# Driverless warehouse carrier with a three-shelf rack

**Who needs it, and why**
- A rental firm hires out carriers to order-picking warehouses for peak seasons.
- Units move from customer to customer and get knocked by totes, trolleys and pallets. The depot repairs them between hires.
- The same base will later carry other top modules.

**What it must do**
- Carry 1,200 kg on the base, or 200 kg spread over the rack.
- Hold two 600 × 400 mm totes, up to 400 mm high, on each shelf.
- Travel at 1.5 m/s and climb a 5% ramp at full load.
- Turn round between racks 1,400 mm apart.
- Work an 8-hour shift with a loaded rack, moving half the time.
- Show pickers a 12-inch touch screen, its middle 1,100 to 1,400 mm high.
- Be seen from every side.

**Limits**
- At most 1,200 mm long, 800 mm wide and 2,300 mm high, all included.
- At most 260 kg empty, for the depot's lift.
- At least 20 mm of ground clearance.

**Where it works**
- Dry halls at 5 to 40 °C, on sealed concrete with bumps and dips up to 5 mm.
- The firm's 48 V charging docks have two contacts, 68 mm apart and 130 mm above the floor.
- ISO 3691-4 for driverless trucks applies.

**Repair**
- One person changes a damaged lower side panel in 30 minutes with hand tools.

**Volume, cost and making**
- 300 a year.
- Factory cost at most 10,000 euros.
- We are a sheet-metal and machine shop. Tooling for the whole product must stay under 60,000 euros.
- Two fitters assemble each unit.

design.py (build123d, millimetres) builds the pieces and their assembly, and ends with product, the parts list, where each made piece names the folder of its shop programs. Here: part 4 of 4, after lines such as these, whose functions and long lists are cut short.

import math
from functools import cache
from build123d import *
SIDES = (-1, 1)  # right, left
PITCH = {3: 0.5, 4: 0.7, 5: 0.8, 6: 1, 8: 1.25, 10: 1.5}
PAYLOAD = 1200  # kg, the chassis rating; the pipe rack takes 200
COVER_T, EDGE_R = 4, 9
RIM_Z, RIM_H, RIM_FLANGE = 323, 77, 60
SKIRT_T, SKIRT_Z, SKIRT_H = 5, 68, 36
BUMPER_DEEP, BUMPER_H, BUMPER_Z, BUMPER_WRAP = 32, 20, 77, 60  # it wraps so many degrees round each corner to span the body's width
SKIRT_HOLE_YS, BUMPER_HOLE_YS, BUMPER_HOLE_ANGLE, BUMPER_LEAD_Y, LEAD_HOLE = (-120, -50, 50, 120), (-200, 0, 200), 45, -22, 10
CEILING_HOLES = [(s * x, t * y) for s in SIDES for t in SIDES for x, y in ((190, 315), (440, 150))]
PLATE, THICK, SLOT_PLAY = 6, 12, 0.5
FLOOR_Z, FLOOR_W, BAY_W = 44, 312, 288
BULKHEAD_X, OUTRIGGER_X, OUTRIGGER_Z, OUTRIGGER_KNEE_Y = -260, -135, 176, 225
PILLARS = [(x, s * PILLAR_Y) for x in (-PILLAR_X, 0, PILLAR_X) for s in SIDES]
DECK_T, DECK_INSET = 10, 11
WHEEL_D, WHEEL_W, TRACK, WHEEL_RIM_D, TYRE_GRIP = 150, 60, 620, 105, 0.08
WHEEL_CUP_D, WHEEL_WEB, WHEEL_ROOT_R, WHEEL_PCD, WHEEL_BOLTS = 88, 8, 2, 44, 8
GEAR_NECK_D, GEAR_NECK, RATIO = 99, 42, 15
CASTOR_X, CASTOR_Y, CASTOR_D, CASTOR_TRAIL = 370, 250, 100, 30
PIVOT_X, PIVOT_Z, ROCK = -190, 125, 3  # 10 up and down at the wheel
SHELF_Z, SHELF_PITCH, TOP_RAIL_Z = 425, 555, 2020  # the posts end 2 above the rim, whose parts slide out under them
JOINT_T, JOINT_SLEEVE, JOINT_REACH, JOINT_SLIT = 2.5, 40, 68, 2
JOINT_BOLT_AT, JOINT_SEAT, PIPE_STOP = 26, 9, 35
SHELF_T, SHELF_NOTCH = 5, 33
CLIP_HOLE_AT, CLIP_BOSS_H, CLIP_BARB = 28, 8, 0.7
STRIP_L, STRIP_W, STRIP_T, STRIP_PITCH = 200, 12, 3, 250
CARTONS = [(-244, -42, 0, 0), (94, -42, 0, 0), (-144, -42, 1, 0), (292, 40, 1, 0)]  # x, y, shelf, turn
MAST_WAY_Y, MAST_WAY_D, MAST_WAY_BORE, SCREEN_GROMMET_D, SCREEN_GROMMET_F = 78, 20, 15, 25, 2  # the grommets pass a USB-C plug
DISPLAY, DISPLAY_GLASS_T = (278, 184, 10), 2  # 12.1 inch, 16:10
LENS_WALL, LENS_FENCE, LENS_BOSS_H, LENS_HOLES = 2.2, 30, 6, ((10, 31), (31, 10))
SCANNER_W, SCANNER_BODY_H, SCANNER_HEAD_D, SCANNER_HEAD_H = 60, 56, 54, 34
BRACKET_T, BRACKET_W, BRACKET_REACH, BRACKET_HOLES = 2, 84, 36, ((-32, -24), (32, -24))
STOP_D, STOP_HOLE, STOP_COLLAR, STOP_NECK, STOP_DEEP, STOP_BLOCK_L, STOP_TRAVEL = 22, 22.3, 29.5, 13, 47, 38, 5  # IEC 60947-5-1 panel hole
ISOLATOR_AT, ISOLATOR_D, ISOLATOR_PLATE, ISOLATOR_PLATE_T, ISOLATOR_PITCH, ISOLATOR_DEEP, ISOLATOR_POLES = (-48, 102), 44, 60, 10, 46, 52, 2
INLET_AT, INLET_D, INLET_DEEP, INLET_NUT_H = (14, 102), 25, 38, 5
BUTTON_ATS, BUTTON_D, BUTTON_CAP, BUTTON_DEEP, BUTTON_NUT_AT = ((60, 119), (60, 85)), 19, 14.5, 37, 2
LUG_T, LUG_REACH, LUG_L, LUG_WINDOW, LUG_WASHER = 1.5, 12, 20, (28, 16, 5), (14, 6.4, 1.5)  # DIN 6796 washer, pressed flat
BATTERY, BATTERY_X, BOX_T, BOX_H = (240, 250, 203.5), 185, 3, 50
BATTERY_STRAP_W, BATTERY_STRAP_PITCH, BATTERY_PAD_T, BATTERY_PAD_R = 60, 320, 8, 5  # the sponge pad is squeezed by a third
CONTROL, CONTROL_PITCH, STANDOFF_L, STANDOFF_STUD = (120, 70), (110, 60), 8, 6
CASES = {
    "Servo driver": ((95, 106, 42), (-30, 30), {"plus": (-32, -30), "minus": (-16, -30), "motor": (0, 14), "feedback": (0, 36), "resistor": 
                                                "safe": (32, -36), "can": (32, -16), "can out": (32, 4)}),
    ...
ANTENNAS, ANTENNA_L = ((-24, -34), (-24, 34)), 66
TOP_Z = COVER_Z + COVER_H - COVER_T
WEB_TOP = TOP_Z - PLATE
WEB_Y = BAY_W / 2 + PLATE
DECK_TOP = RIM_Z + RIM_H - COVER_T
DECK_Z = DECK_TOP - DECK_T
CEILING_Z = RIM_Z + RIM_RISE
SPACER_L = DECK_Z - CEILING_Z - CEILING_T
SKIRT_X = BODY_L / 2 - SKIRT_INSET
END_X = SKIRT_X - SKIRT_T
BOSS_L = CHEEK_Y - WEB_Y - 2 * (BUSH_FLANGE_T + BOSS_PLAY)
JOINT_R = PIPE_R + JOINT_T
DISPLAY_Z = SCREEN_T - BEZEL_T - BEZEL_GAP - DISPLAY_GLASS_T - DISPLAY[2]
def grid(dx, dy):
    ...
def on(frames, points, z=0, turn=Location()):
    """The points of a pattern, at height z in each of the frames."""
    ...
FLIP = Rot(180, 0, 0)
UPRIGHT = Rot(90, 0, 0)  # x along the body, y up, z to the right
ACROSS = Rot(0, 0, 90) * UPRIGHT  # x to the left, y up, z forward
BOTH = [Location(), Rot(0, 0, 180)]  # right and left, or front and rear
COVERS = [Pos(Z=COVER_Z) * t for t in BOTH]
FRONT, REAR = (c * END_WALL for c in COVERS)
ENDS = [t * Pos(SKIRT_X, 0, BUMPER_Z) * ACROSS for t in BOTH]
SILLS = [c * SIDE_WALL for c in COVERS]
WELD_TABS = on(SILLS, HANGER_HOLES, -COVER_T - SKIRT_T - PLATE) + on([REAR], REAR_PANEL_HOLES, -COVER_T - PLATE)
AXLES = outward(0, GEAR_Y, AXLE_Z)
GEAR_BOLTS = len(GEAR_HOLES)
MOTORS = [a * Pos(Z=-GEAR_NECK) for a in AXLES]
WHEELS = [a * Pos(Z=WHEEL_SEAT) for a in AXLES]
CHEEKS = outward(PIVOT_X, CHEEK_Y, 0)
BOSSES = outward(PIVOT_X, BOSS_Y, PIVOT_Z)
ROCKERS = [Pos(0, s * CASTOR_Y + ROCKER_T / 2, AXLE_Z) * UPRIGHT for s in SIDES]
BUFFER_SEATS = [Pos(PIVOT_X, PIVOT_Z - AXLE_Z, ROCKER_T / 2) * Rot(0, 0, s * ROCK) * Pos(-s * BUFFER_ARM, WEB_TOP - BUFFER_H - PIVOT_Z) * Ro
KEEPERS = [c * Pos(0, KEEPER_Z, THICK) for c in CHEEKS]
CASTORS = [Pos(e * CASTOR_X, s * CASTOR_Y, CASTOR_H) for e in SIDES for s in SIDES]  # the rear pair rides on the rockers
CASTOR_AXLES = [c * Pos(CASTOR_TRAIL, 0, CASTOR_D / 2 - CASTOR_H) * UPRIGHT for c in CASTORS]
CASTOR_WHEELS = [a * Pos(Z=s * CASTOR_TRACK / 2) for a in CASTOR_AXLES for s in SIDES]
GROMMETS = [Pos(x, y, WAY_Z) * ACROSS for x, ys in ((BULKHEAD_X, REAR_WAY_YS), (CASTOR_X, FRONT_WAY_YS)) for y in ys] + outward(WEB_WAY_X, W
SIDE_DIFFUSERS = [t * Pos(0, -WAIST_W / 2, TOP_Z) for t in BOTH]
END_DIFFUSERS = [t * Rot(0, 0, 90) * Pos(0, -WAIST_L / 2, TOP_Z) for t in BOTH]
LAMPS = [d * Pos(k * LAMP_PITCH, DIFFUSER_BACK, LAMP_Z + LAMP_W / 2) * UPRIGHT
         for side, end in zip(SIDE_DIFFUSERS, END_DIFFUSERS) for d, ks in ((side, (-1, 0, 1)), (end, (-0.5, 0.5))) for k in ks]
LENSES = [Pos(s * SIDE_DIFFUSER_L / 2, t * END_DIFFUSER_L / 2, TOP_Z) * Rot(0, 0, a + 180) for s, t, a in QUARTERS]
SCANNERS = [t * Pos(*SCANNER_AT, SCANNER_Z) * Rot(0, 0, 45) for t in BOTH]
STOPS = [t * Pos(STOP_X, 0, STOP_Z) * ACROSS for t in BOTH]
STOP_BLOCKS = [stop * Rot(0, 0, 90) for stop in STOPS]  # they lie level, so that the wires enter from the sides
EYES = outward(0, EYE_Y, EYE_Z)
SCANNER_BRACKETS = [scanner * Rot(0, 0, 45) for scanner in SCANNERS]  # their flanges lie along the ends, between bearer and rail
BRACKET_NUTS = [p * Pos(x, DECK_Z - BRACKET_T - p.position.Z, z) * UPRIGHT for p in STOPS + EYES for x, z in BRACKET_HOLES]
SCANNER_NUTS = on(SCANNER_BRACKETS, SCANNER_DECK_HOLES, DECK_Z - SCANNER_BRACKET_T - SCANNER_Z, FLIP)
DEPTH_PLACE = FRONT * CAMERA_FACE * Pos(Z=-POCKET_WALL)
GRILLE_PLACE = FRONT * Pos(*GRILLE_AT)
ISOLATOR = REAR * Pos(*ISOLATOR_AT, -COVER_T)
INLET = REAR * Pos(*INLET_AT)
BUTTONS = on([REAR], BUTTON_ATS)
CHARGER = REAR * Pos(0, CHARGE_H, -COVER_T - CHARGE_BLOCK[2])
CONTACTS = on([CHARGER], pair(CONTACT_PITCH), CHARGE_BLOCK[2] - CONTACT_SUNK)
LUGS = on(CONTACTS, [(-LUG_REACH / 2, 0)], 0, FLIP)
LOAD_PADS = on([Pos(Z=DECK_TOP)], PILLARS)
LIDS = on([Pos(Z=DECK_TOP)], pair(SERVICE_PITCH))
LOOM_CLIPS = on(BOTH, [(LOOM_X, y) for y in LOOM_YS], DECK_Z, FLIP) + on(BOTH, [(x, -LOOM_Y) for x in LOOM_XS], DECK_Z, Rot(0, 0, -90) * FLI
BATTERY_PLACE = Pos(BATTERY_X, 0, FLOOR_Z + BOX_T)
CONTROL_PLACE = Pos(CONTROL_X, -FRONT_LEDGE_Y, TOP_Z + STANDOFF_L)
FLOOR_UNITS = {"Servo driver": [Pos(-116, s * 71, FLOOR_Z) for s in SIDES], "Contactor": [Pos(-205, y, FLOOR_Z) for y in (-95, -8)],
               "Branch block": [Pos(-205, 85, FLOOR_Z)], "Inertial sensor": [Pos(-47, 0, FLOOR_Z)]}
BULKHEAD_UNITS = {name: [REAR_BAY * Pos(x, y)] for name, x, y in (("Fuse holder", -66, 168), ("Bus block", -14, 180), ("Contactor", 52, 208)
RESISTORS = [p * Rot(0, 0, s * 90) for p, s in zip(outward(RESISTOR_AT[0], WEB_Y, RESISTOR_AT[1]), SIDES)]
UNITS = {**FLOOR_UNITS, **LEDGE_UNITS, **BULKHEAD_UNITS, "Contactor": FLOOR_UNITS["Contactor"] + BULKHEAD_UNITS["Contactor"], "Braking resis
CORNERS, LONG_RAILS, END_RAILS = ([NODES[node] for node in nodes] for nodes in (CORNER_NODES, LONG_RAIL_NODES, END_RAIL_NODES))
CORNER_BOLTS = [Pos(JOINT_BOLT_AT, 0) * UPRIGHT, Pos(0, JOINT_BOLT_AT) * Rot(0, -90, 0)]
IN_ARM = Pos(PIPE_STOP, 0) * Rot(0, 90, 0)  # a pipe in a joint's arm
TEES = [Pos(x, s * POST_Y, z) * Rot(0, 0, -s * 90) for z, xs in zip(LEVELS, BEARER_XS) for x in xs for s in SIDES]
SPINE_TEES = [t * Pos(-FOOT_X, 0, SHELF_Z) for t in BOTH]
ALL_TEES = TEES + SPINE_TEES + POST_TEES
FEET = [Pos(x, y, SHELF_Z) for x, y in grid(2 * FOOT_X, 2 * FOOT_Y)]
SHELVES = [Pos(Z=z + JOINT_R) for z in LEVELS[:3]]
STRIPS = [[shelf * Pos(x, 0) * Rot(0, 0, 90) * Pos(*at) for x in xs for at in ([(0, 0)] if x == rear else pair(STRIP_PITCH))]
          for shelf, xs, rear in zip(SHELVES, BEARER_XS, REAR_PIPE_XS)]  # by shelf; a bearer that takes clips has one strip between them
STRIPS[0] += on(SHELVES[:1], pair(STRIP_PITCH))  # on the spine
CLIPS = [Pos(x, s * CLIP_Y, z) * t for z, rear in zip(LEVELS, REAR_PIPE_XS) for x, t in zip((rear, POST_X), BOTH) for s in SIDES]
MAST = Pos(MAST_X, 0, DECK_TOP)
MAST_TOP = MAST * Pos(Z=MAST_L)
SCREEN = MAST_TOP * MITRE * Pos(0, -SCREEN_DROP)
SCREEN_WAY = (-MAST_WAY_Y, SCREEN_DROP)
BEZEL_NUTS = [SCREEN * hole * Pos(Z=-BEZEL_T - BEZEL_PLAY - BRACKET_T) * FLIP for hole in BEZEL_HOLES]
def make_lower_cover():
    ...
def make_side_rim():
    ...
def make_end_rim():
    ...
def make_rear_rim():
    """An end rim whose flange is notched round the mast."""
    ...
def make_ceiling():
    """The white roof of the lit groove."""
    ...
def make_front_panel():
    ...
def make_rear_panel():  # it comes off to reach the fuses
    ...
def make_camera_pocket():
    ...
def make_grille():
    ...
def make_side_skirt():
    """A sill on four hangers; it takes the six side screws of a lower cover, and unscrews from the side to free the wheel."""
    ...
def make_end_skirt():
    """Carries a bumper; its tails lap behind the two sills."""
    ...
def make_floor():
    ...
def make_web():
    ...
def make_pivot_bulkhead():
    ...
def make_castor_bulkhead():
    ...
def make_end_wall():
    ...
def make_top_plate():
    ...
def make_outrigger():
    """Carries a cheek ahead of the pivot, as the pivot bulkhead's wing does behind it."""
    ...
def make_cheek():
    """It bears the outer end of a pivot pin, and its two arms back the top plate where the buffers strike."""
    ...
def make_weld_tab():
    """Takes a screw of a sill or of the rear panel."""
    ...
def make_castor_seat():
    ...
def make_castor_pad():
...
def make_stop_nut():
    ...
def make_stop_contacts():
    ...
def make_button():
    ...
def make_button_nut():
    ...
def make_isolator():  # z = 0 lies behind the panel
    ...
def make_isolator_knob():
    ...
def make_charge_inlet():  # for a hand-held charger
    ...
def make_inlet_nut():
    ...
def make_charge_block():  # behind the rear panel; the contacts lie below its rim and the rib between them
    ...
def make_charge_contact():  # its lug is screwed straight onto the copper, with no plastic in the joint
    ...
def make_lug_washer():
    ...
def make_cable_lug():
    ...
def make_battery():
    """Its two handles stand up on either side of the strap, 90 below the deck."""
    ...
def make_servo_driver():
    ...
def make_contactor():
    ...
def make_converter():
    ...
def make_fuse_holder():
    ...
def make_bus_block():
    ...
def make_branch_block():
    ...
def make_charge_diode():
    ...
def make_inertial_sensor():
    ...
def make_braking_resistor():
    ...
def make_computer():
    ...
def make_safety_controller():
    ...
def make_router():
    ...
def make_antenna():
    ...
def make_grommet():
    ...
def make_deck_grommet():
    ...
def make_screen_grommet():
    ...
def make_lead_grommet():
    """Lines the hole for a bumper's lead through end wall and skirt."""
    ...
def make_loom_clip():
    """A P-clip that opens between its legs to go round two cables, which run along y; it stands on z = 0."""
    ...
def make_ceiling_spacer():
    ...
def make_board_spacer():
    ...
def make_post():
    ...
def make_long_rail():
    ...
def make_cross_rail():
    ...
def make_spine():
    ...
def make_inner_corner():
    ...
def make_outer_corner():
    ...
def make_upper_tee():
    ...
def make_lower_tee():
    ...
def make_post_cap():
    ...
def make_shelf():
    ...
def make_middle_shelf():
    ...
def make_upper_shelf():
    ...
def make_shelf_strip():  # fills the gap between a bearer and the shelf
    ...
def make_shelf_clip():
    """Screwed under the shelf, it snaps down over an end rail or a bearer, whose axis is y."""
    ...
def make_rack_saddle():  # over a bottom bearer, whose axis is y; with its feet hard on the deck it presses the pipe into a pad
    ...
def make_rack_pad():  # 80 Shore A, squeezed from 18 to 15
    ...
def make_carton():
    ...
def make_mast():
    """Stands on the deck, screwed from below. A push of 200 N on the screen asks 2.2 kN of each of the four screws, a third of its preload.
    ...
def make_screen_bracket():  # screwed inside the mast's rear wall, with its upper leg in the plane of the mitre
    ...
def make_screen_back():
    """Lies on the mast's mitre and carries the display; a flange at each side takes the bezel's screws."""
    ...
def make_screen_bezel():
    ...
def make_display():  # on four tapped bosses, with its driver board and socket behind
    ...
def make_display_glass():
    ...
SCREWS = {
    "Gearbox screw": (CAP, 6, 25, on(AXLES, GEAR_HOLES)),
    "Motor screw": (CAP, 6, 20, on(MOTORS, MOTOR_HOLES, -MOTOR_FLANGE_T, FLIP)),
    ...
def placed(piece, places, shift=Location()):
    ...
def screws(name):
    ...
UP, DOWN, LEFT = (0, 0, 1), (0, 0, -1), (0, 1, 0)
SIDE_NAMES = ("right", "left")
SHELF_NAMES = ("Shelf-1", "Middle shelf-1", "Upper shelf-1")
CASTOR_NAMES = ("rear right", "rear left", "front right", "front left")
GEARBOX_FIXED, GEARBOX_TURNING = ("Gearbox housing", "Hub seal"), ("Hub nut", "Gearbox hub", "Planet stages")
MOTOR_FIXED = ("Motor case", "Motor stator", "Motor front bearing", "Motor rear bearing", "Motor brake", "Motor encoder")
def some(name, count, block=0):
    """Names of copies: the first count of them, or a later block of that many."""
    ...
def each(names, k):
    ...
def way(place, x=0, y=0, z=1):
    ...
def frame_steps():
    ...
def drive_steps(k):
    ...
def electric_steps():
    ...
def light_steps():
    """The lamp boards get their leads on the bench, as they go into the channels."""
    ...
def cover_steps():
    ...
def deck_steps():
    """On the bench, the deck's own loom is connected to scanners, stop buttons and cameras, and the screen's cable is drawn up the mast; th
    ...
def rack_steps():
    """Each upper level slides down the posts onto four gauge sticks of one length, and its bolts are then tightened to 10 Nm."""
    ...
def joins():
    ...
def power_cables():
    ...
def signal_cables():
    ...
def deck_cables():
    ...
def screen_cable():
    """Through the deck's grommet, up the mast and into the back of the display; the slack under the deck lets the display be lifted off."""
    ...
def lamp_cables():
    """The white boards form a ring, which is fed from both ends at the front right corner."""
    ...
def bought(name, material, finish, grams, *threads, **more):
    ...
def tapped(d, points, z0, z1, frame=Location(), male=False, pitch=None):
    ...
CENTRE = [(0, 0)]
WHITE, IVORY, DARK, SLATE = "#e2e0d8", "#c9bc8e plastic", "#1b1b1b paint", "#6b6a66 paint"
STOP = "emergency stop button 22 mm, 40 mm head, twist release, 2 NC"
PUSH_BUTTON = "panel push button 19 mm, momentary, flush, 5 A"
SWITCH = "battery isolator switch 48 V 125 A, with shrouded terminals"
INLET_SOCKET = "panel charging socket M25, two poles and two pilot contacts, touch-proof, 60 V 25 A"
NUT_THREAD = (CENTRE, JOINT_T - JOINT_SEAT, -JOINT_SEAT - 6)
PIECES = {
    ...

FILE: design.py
    "Stop button nut": bought(STOP, "pa6", "grey plastic", 4, tapped(STOP_D, CENTRE, -BRACKET_T - 6, -BRACKET_T, pitch=1.5)),
    "Stop button contacts": bought(STOP, "pa6", "grey plastic", 28),
    "Button": bought(PUSH_BUTTON, "stainless steel 304", "stainless steel", 25, tapped(BUTTON_D, CENTRE, 0, -16, male=True, pitch=1)),  # reset and brake release; cap and barrel are one piece
    "Button nut": bought(PUSH_BUTTON, "nickel brass", "nickel", 4, tapped(BUTTON_D, CENTRE, -BUTTON_NUT_AT, -BUTTON_NUT_AT - 3, pitch=1)),
    "Isolator": bought(SWITCH, "PA6-GF30", "black plastic", 160, tapped(4, grid(ISOLATOR_PITCH, ISOLATOR_PITCH), 0, -ISOLATOR_PLATE_T)),
    "Isolator knob": bought(SWITCH, "PA6", "red plastic", 12),
    "Charge inlet": bought(INLET_SOCKET, "PA6-GF30", "black plastic", 35, tapped(INLET_D, CENTRE, 0, -16, male=True, pitch=1.5)),
    "Inlet nut": bought(INLET_SOCKET, "PA6-GF30", "black plastic", 2, tapped(INLET_D, CENTRE, -COVER_T, -COVER_T - INLET_NUT_H, pitch=1.5)),
    "Grommet": bought("rubber grommet for a 40 mm hole, 40 x 32, 6 mm panel", "rubber EPDM", "black rubber", 8),
    "Deck grommet": bought("rubber grommet for a 20 mm hole, 20 x 15, 10 mm panel", "rubber EPDM", "black rubber", 3),
    "Screen grommet": bought("rubber grommet for a 20 mm hole, 20 x 15, 2 mm panel", "rubber", "black rubber", 1.99, flexible=True),
    "Lead grommet": bought("push-in rubber sleeve grommet 10 x 5 x 11", "rubber EPDM", "black rubber", 1),
    "Cable lug": bought("tubular crimp lug 16 mm2, M6, angled 90 degrees", "copper", "tin", 9),
    "Lug washer": bought("conical spring washer DIN 6796 for M6, 6.4 x 14 x 1.5", "spring steel", "zinc steel", 1.4),
    "Bracket nut": {"bought": "CLINCH M5"},
    "Loom clip": bought("nylon P-clip 10 mm, 10 wide, M4, black", "pa6", "black plastic", 0.85, flexible=True),
    "Board spacer": bought("male-female hexagon standoff M3 x 8 + 6, 5.5 across flats, brass", "brass", "brass", 1.78,
                           tapped(3, CENTRE, -1.5 * PITCH[3], -STANDOFF_STUD, male=True), tapped(3, CENTRE, STANDOFF_L, STANDOFF_L - STANDOFF_STUD)),
    "Ceiling spacer": bought("male-female hexagon standoff M4 x 50 + 8, 7 across flats, brass", "brass", "brass", 18, tapped(4, CENTRE, -1.5 * PITCH[4], -8, male=True), tapped(4, CENTRE, SPACER_L, SPACER_L - 10)),
    "Outer corner": bought("pressed clamp for 28 mm pipe, outer corner half H-2", "steel", DARK, 120),
    "Inner corner": bought("pressed clamp for 28 mm pipe, inner corner half H-3 with captive M6 nuts", "steel", DARK, 100, *[tapped(6, *NUT_THREAD, frame=bolt) for bolt in CORNER_BOLTS]),
    "Upper tee": bought("pressed clamp for 28 mm pipe, tee half H-1", "steel", DARK, 70),
    "Lower tee": bought("pressed clamp for 28 mm pipe, tee half H-1 with captive M6 nut", "steel", DARK, 75, tapped(6, *NUT_THREAD, frame=Pos(JOINT_BOLT_AT, 0))),
    "Post cap": bought("ribbed end plug for 28 mm rack pipe", "LDPE", "black plastic", 3, flexible=True),  # only its ribs bend
    **{name: bought(f"snap-on board clip for 28 mm rack pipe, with M4 brass insert, {colour}", "PP", finish, 14, tapped(4, [(CLIP_HOLE_AT, 0)], JOINT_R, JOINT_R - CLIP_BOSS_H))
       for name, colour, finish in (("Base clip", "black", "black plastic"), ("Shelf clip", "ivory", IVORY))},
    "Carton": bought("filled carton 535 x 335 x 340", "card", "#8a6a44 paint", 12000, prop=True),
    **{name: {"bought": f"{standard} M{d}x{length}"} for name, (standard, d, length, _) in SCREWS.items()},
}
PIECES["Cover screw"]["finish"] = "blackened steel"
for bright in ("Corner bolt", "Tee bolt", "Wheel screw"):
    PIECES[bright]["finish"] = "zinc steel"


def bodies():
    found = {"frame": ["Floor-1"]}
    for k, side in enumerate(SIDE_NAMES):
        found[f"{side} rocker"] = (each(("Rocker", "Pivot boss", "Castor pad", "Castor plate") + GEARBOX_FIXED + MOTOR_FIXED, k) + some("Hub bearing", 2, k) + some("Bush", 2, k)
                                   + some("Buffer", 2, k) + some("Gearbox screw", GEAR_BOLTS, k) + some("Motor screw", 4, k) + some("Castor screw", 4, k))
        found[f"{side} wheel"] = each(GEARBOX_TURNING + ("Wheel rim", "Drive tyre"), k) + some("Wheel screw", WHEEL_BOLTS, k)
        found[f"{side} rotor"] = each(("Motor rotor", "Sun shaft"), k)
    for k, castor in enumerate(CASTOR_NAMES):
        found[f"{castor} swivel"] = each(("Castor fork", "Castor axle"), k)
        found[f"{castor} castor"] = some("Castor wheel", 2, k) + some("Castor tyre", 2, k)  # each of the twin wheels turns on its own
    return {**found, "front stop": ["Stop button head-1"], "rear stop": ["Stop button head-2"], "isolator": ["Isolator knob-1"]}


def joints():
    def joint(name, carrier, place, axis=(0, 1, 0), **more):
        return {"name": name, "type": "hinge", "on": carrier, "moves": name, "at": place.position, "axis": axis, **more}

    found = []
    for k, side in enumerate(SIDE_NAMES):
        found += [joint(f"{side} rocker", "frame", BOSSES[k], range=[-ROCK, ROCK], holds_by="load"),  # the floor moves it
                  joint(f"{side} wheel", f"{side} rocker", WHEELS[k] * Pos(Z=WHEEL_W / 2)), joint(f"{side} rotor", f"{side} rocker", MOTORS[k])]
    for k, (castor, carrier) in enumerate(zip(CASTOR_NAMES, ("right rocker", "left rocker", "frame", "frame"))):
        found += [joint(f"{castor} swivel", carrier, CASTORS[k] * Pos(Z=RACE_Z), UP), joint(f"{castor} castor", f"{castor} swivel", CASTOR_AXLES[k])]
    for k, stop in enumerate(("front stop", "rear stop")):
        found.append(joint(stop, "frame", STOPS[k], way(STOPS[k], z=-1), type="slide", range=[0, STOP_TRAVEL], holds_by=each(("Stop button body", "Stop button head"), k)))
    return found + [joint("isolator", "frame", ISOLATOR, way(ISOLATOR), range=[0, 90], holds_by=["Isolator-1", "Isolator knob-1"])]


def swivels(angle):
    """All four castors swing round, those of each row against each other."""
    return {f"{castor} swivel": s * angle for castor, s in zip(CASTOR_NAMES, 2 * SIDES)}


if __name__ == "__main__":
    assembly = Compound(children=[
        Pos(Z=FLOOR_Z - PLATE) * make_floor(),  # Floor-1
        *placed(make_web(), [Pos(Y=y) * UPRIGHT for y in (PLATE - WEB_Y, WEB_Y)]),  # Web
        Pos(X=BULKHEAD_X - PLATE / 2) * ACROSS * make_pivot_bulkhead(),  # Pivot bulkhead-1
        Pos(X=CASTOR_X - PLATE / 2) * ACROSS * make_castor_bulkhead(),  # Castor bulkhead-1
        *placed(make_end_wall(), BOTH, Pos(X=END_X - PLATE) * ACROSS),  # End wall
        Pos(Z=WEB_TOP) * make_top_plate(),  # Top plate-1
        *placed(make_outrigger(), [Pos(X=OUTRIGGER_X) * t for t in BOTH[::-1]], Pos(X=-PLATE / 2) * ACROSS),  # Outrigger
        *placed(make_cheek(), CHEEKS),  # Cheek
        *placed(make_weld_tab(), WELD_TABS),  # Weld tab
        *placed(make_castor_seat(), [castor * turn for castor, turn in zip(CASTORS[2:], BOTH)]),  # Castor seat
        *placed(make_pillar(), on([Pos(Z=TOP_Z)], PILLARS)),  # Pillar
        Pos(-PLATE / 2, 0, DECK_Z) * ACROSS * make_deck_beam(),  # Deck beam-1
        Pos(BATTERY_X, 0, FLOOR_Z) * make_battery_box(),  # Battery box-1
        *placed(make_grommet(), GROMMETS),  # Grommet
        Pos(Z=DECK_Z) * make_deck(),  # Deck-1
        *placed(make_load_pad(), LOAD_PADS),  # Load pad
        *placed(make_service_lid(), LIDS),  # Service lid
        *placed(make_loom_clip(), LOOM_CLIPS),  # Loom clip

        *placed(make_rocker(), ROCKERS),  # Rocker
        *placed(make_pivot_boss(), BOSSES),  # Pivot boss
        *placed(make_castor_pad(), CASTORS[:2]),  # Castor pad
        *placed(make_bush(), [boss * end for boss in BOSSES for end in (Location(), FLIP)], Pos(Z=BOSS_L / 2)),  # Bush
        *placed(make_buffer(), [rocker * seat for rocker in ROCKERS for seat in BUFFER_SEATS]),  # Buffer
        *placed(make_pivot_pin(), CHEEKS, Pos(0, PIVOT_Z, THICK)),  # Pivot pin
        *placed(make_keeper(), KEEPERS),  # Keeper
        *placed(make_gearbox_housing(), AXLES),  # Gearbox housing
        *placed(make_gearbox_hub(), AXLES),  # Gearbox hub
        *placed(make_sun_shaft(), AXLES),  # Sun shaft
        *placed(make_hub_bearing(), [axle * Pos(Z=z) for axle in AXLES for z in HUB_BEARING_ZS]),  # Hub bearing
        *placed(make_hub_nut(), AXLES),  # Hub nut
        *placed(make_planet_stages(), AXLES),  # Planet stages
        *placed(make_hub_seal(), AXLES),  # Hub seal
        *placed(make_motor_case(), MOTORS),  # Motor case
        *placed(make_motor_stator(), MOTORS),  # Motor stator
        *placed(make_motor_rotor(), MOTORS),  # Motor rotor
        *placed(make_motor_front_bearing(), MOTORS),  # Motor front bearing
        *placed(make_motor_rear_bearing(), MOTORS),  # Motor rear bearing
        *placed(make_motor_brake(), MOTORS),  # Motor brake
        *placed(make_motor_encoder(), MOTORS),  # Motor encoder
        *placed(make_wheel_rim(), WHEELS),  # Wheel rim
        *placed(make_drive_tyre(), WHEELS),  # Drive tyre
        *placed(make_castor_plate(), CASTORS),  # Castor plate
        *placed(make_castor_fork(), CASTORS),  # Castor fork
        *placed(make_castor_axle(), CASTOR_AXLES),  # Castor axle
        *placed(make_castor_wheel(), CASTOR_WHEELS),  # Castor wheel
        *placed(make_castor_tyre(), CASTOR_WHEELS),  # Castor tyre

        BATTERY_PLACE * make_battery(),  # Battery-1
        Pos(BATTERY_X, 0, TOP_Z) * make_battery_strap(),  # Battery strap-1
        Pos(BATTERY_X, 0, TOP_Z - BATTERY_PAD_T) * make_battery_pad(),  # Battery pad-1
        *placed(make_servo_driver(), UNITS["Servo driver"]),  # Servo driver
        *placed(make_contactor(), FLOOR_UNITS["Contactor"]),  # Contactor
        *placed(make_contactor(), BULKHEAD_UNITS["Contactor"]),  # Charge contactor
        *placed(make_charge_diode(), UNITS["Charge diode"]),  # Charge diode
        *placed(make_branch_block(), UNITS["Branch block"]),  # Branch block
        UNITS["Converter"][0] * make_converter(),  # Converter 24 V-1
        UNITS["Converter"][1] * make_converter(),  # Converter 12 V-1
        *placed(make_fuse_holder(), UNITS["Fuse holder"]),  # Fuse holder
        *placed(make_bus_block(), UNITS["Bus block"]),  # Bus block
        *placed(make_inertial_sensor(), UNITS["Inertial sensor"]),  # Inertial sensor
        *placed(make_braking_resistor(), RESISTORS),  # Braking resistor
        *placed(make_board_spacer(), on([CONTROL_PLACE], grid(*CONTROL_PITCH), -STANDOFF_L)),  # Board spacer
        CONTROL_PLACE * make_control_board(),  # Control board-1
        *placed(make_computer(), UNITS["Computer"]),  # Computer
        *placed(make_safety_controller(), UNITS["Safety controller"]),  # Safety controller
        *placed(make_router(), UNITS["Router"]),  # Router
        *placed(make_antenna(), on(UNITS["Router"], ANTENNAS, CASES["Router"][0][2])),  # Antenna

        *placed(make_side_diffuser(), SIDE_DIFFUSERS),  # Side diffuser
        *placed(make_end_diffuser(), END_DIFFUSERS),  # End diffuser
        *placed(make_lamp_board(), LAMPS),  # Lamp board
        *placed(make_corner_lens(), LENSES),  # Corner lens
        *placed(make_amber_board(), LENSES, Pos(Z=LENS_BOSS_H)),  # Amber board
        *placed(make_side_skirt(), SILLS),  # Side skirt
        *placed(make_end_skirt(), BOTH, Pos(SKIRT_X, 0, BUMPER_Z)),  # End skirt
        *placed(make_lead_grommet(), ENDS, Pos(BUMPER_LEAD_Y, 0, -SKIRT_T - PLATE)),  # Lead grommet
        *placed(make_bumper_rail(), ENDS),  # Bumper rail
        *placed(make_bumper(), ENDS),  # Bumper
        *placed(make_lower_cover(), COVERS),  # Lower cover
        FRONT * make_front_panel(),  # Front panel-1
        FRONT * make_camera_pocket(),  # Camera pocket-1
        DEPTH_PLACE * make_depth_camera(),  # Depth camera-1
        GRILLE_PLACE * make_grille(),  # Grille-1
        GRILLE_PLACE * Pos(Z=-COVER_T) * make_speaker(),  # Speaker-1
        REAR * make_rear_panel(),  # Rear panel-1
        ISOLATOR * make_isolator(),  # Isolator-1
        ISOLATOR * make_isolator_knob(),  # Isolator knob-1
        *placed(make_button(), BUTTONS),  # Button
        *placed(make_button_nut(), BUTTONS, Pos(Z=BUTTON_NUT_AT - COVER_T)),  # Button nut
        INLET * make_charge_inlet(),  # Charge inlet-1
        INLET * make_inlet_nut(),  # Inlet nut-1
        CHARGER * make_charge_block(),  # Charge block-1
        *placed(make_charge_contact(), CONTACTS),  # Charge contact
        *placed(make_cable_lug(), LUGS),  # Cable lug

        *placed(make_lug_washer(), LUGS, Pos(Z=LUG_T)),  # Lug washer

        *placed(make_scanner_bracket(), SCANNER_BRACKETS),  # Scanner bracket
        *placed(make_scanner_body(), SCANNERS),  # Scanner body
        *placed(make_scanner_head(), SCANNERS, Pos(Z=-SCANNER_BODY_H)),  # Scanner head
        *placed(make_stop_bracket(), STOPS),  # Stop bracket
        *placed(make_stop_body(), STOPS),  # Stop button body
        *placed(make_stop_head(), STOPS),  # Stop button head
        *placed(make_stop_nut(), STOPS),  # Stop button nut
        *placed(make_stop_contacts(), STOP_BLOCKS),  # Stop button contacts
        *placed(make_camera_bracket(), EYES),  # Camera bracket
        *placed(make_side_camera(), EYES, Pos(Z=-BRACKET_T)),  # Side camera
        *placed(make_bracket_nut(), BRACKET_NUTS + SCANNER_NUTS + BEZEL_NUTS),  # Bracket nut
        *placed(make_ceiling_spacer(), on([Pos(Z=DECK_Z)], CEILING_HOLES, 0, FLIP)),  # Ceiling spacer
        Pos(Z=CEILING_Z) * make_ceiling(),  # Ceiling-1
        *placed(make_side_rim(), BOTH, Pos(Z=RIM_Z)),  # Side rim
        Pos(Z=RIM_Z) * make_end_rim(),  # End rim-1
        BOTH[1] * Pos(Z=RIM_Z) * make_rear_rim(),  # Rear rim-1

        MAST * Pos(0, MAST_WAY_Y, -DECK_T / 2) * make_deck_grommet(),  # Deck grommet-1
        MAST * make_mast(),  # Mast-1
        MAST_TOP * make_screen_bracket(),  # Screen bracket-1
        SCREEN * make_screen_back(),  # Screen back-1
        SCREEN * Pos(*SCREEN_WAY, BRACKET_T) * make_screen_grommet(),  # Screen grommet-1
        SCREEN * make_display(),  # Display-1
        SCREEN * Pos(Z=DISPLAY_Z + DISPLAY[2]) * make_display_glass(),  # Display glass-1
        SCREEN * make_screen_bezel(),  # Screen bezel-1

        *placed(make_rack_pad(), FEET, Pos(Z=DECK_TOP - SHELF_Z)),  # Rack pad
        *placed(make_rack_saddle(), FEET),  # Rack saddle
        *placed(make_post(), CORNERS[:4], Pos(Z=-JOINT_SLEEVE / 2)),  # Post
        *placed(make_long_rail(), LONG_RAILS, IN_ARM),  # Long rail
        *placed(make_cross_rail(), END_RAILS + TEES[::2], IN_ARM),  # Cross rail
        SPINE_TEES[0] * IN_ARM * make_spine(),  # Spine-1
        *placed(make_inner_corner(), CORNERS),  # Inner corner
        *placed(make_outer_corner(), CORNERS),  # Outer corner
        *placed(make_lower_tee(), ALL_TEES),  # Lower tee
        *placed(make_upper_tee(), ALL_TEES),  # Upper tee
        *placed(make_post_cap(), CORNERS[-4:] + [corner * FLIP for corner in CORNERS[:4]], Pos(Z=JOINT_SLEEVE / 2)),  # Post cap
        SHELVES[0] * make_shelf(),  # Shelf-1
        SHELVES[1] * make_middle_shelf(),  # Middle shelf-1
        SHELVES[2] * make_upper_shelf(),  # Upper shelf-1
        *placed(make_shelf_strip(), sum(STRIPS, []), Pos(Z=-STRIP_T)),  # Shelf strip
        *placed(make_shelf_clip(), CLIPS[:4]),  # Base clip
        *placed(make_shelf_clip(), CLIPS[4:]),  # Shelf clip
        *placed(make_carton(), [SHELVES[shelf] * Pos(x, y, SHELF_T) * Rot(0, 0, turn) for x, y, shelf, turn in CARTONS]),  # Carton

        *screws("Gearbox screw"),  # Gearbox screw
        *screws("Motor screw"),  # Motor screw
        *screws("Wheel screw"),  # Wheel screw
        *screws("Castor screw"),  # Castor screw
        *screws("Keeper screw"),  # Keeper screw
        *screws("Unit screw"),  # Unit screw
        *screws("Resistor screw"),  # Resistor screw
        *screws("Board screw"),  # Board screw
        *screws("Strap screw"),  # Strap screw
        *screws("Skirt screw"),  # Skirt screw
        *screws("Sill screw"),  # Sill screw
        *screws("Bumper screw"),  # Bumper screw
        *screws("Diffuser screw"),  # Diffuser screw
        *screws("Lens screw"),  # Lens screw
        *screws("Depth camera screw"),  # Depth camera screw
        *screws("Grille screw"),  # Grille screw
        *screws("Isolator screw"),  # Isolator screw
        *screws("Contact screw"),  # Contact screw
        *screws("Lug screw"),  # Lug screw
        *screws("Charge block screw"),  # Charge block screw
        *screws("Panel screw"),  # Panel screw
        *screws("Cover screw"),  # Cover screw
        *screws("Scanner screw"),  # Scanner screw
        *screws("Side camera screw"),  # Side camera screw
        *screws("Bracket screw"),  # Bracket screw
        *screws("Scanner bracket screw"),  # Scanner bracket screw
        *screws("Ceiling screw"),  # Ceiling screw
        *screws("Deck screw"),  # Deck screw
        *screws("Lid screw"),  # Lid screw
        *screws("Loom screw"),  # Loom screw
        *screws("Rim screw"),  # Rim screw
        *screws("Saddle screw"),  # Saddle screw
        *screws("Corner bolt"),  # Corner bolt
        *screws("Tee bolt"),  # Tee bolt
        *screws("Shelf screw"),  # Shelf screw
        *screws("Mast screw"),  # Mast screw
        *screws("Screen bracket screw"),  # Screen bracket screw
        *screws("Display screw"),  # Display screw
        *screws("Bezel screw"),  # Bezel screw
    ])

    product = {
        "name": "Warehouse AGV with shelf rack",
        "yearly": 300,
        "pieces": PIECES,
        "bodies": bodies(),
        "joins": joins(),
        "joints": joints(),
        "stops": [{"joint": f"{side} rocker", "at": s * ROCK, "between": [buffer, "Top plate-1"]} for k, side in enumerate(SIDE_NAMES) for s, buffer in zip(SIDES, some("Buffer", 2, k))],
        "couples": [{"follows": f"{side} rotor", "drive": f"{side} wheel", "ratio": RATIO, "between": each(("Sun shaft", "Planet stages"), k), "unit": True} for k, side in enumerate(SIDE_NAMES)],
        "drives": [{"joint": f"{side} wheel", "by": each(("Motor stator", "Motor rotor"), k), "rated": 43, "peak": 86, "speed": 1146, "brake": True} for k, side in enumerate(SIDE_NAMES)],
        "rolls": {"along": [1, 0, 0], "wheels": [[f"{side} wheel", f"Drive tyre-{k + 1}"] for k, side in enumerate(SIDE_NAMES)]
                  + [[f"{castor} castor", *some("Castor tyre", 2, k)] for k, castor in enumerate(CASTOR_NAMES)]},
        "tools": [{"on": "Deck-1", "at": [0, 0, DECK_TOP], "payload_kg": PAYLOAD}],
        "carries": [{"on": [shelf], "newtons": 660} for shelf in SHELF_NAMES],
        # 48 V, 50 A rated and 100 A peak: battery, 100 A fuse, isolator, bus block, contactors 1 and 2 in series, branch block with a 50 A fuse for each servo driver, on 16 mm2.
        # Charging, 48 V: the dock's contacts (40 A) and the hand charger's inlet (25 A) each have an input of the diode; then charge contactor, 50 A fuse, and the fuse holder's
        #   common stud, on the battery's side of the isolator. With the knob off, the bus and all behind it are dead, on a charger too, and the pack still charges.
        #   The charger's own voltage works the contactor's coil, through a contact of the safety controller that is closed at rest; the controller reads its mirror contact.
        #   So a flat pack charges, and without a charger both diode and contactor keep contacts and inlet dead. With the knob on, a hand charger also feeds the brake release.
        #   Its plug bridges the inlet's pilot contacts, which go to the safety controller: while it is in, live or not, the torque stays off, and travel then needs a reset.
        # 24 V 6 A: converter, control board, and from there the lamps (0.6 A) and the safety controller, which feeds the scanners, both drive contactors and the drivers' logic and brakes.
        # 12 V 8 A: converter to computer and router. 5 V: the computer's USB ports to three cameras and the inertial sensor; its amplifier drives the speaker.
        # Each motor: its driver by the orange cable; encoder and brake by the grey one; the encoder's safe channels to the safety controller by a yellow one.
        #   Each driver has a braking resistor. CAN: computer, drivers, battery. RS-232: computer to control board. The scanners' data go to the router. There is no fan.
        # Yellow cables: both stop buttons, bumpers and scanners, the reset and the brake release go to the safety controller. Every trip is a safe stop 1:
        #   the motors brake at 1 m/s2 while it watches the ramp; at rest it takes the torque off and lets the brakes close, and for a stop button or bumper it also opens both contactors.
        #   The spring brakes stop the robot only if ramp or supply fails. Speed and direction choose the scanners' fields, and no field set is empty:
        #   the rack's posts overhang the bumpers' corners by 15,
        #   so every set guards both sides and 150 round the posts. To dock, only a window as wide as
        #   a bumper's straight part (450) is left out, and only while both encoders show straight travel at 0.1 m/s or less; the full mass then stops in 15 mm,
        #   within the bumper's overtravel. A turn, or a stop beside a pallet, keeps the field closed all round.
        "cables": power_cables() + signal_cables() + deck_cables() + [screen_cable()] + lamp_cables(),
        # The frame lies on stands until its wheels are on. Its harness is laid before the deck; the deck's loom then plugs into the units on the ledges, through the service openings.
        "order": frame_steps() + drive_steps(0) + drive_steps(1) + electric_steps() + light_steps() + cover_steps() + deck_steps() + rack_steps(),
        "show": [
            {"light": True, "seconds": 0.5},
            {"move": {"roll": -900}, "seconds": 2},
            {"move": {"roll": 2 * CASTOR_TRAIL - 900, **swivels(180)}, "seconds": 1},
            {"move": {"roll": 2 * CASTOR_TRAIL}, "seconds": 2},
            {"move": {"roll": 0, **swivels(0)}, "seconds": 0.8},
        ],
        "spec": {"grams": 235000, "volts": 48, "run_hours": 8,
                 "loads": [{"on": "Deck-1", "newtons": round(9.81 * PAYLOAD), "way": DOWN, "at": [0, 0, DECK_TOP]}]},
    }
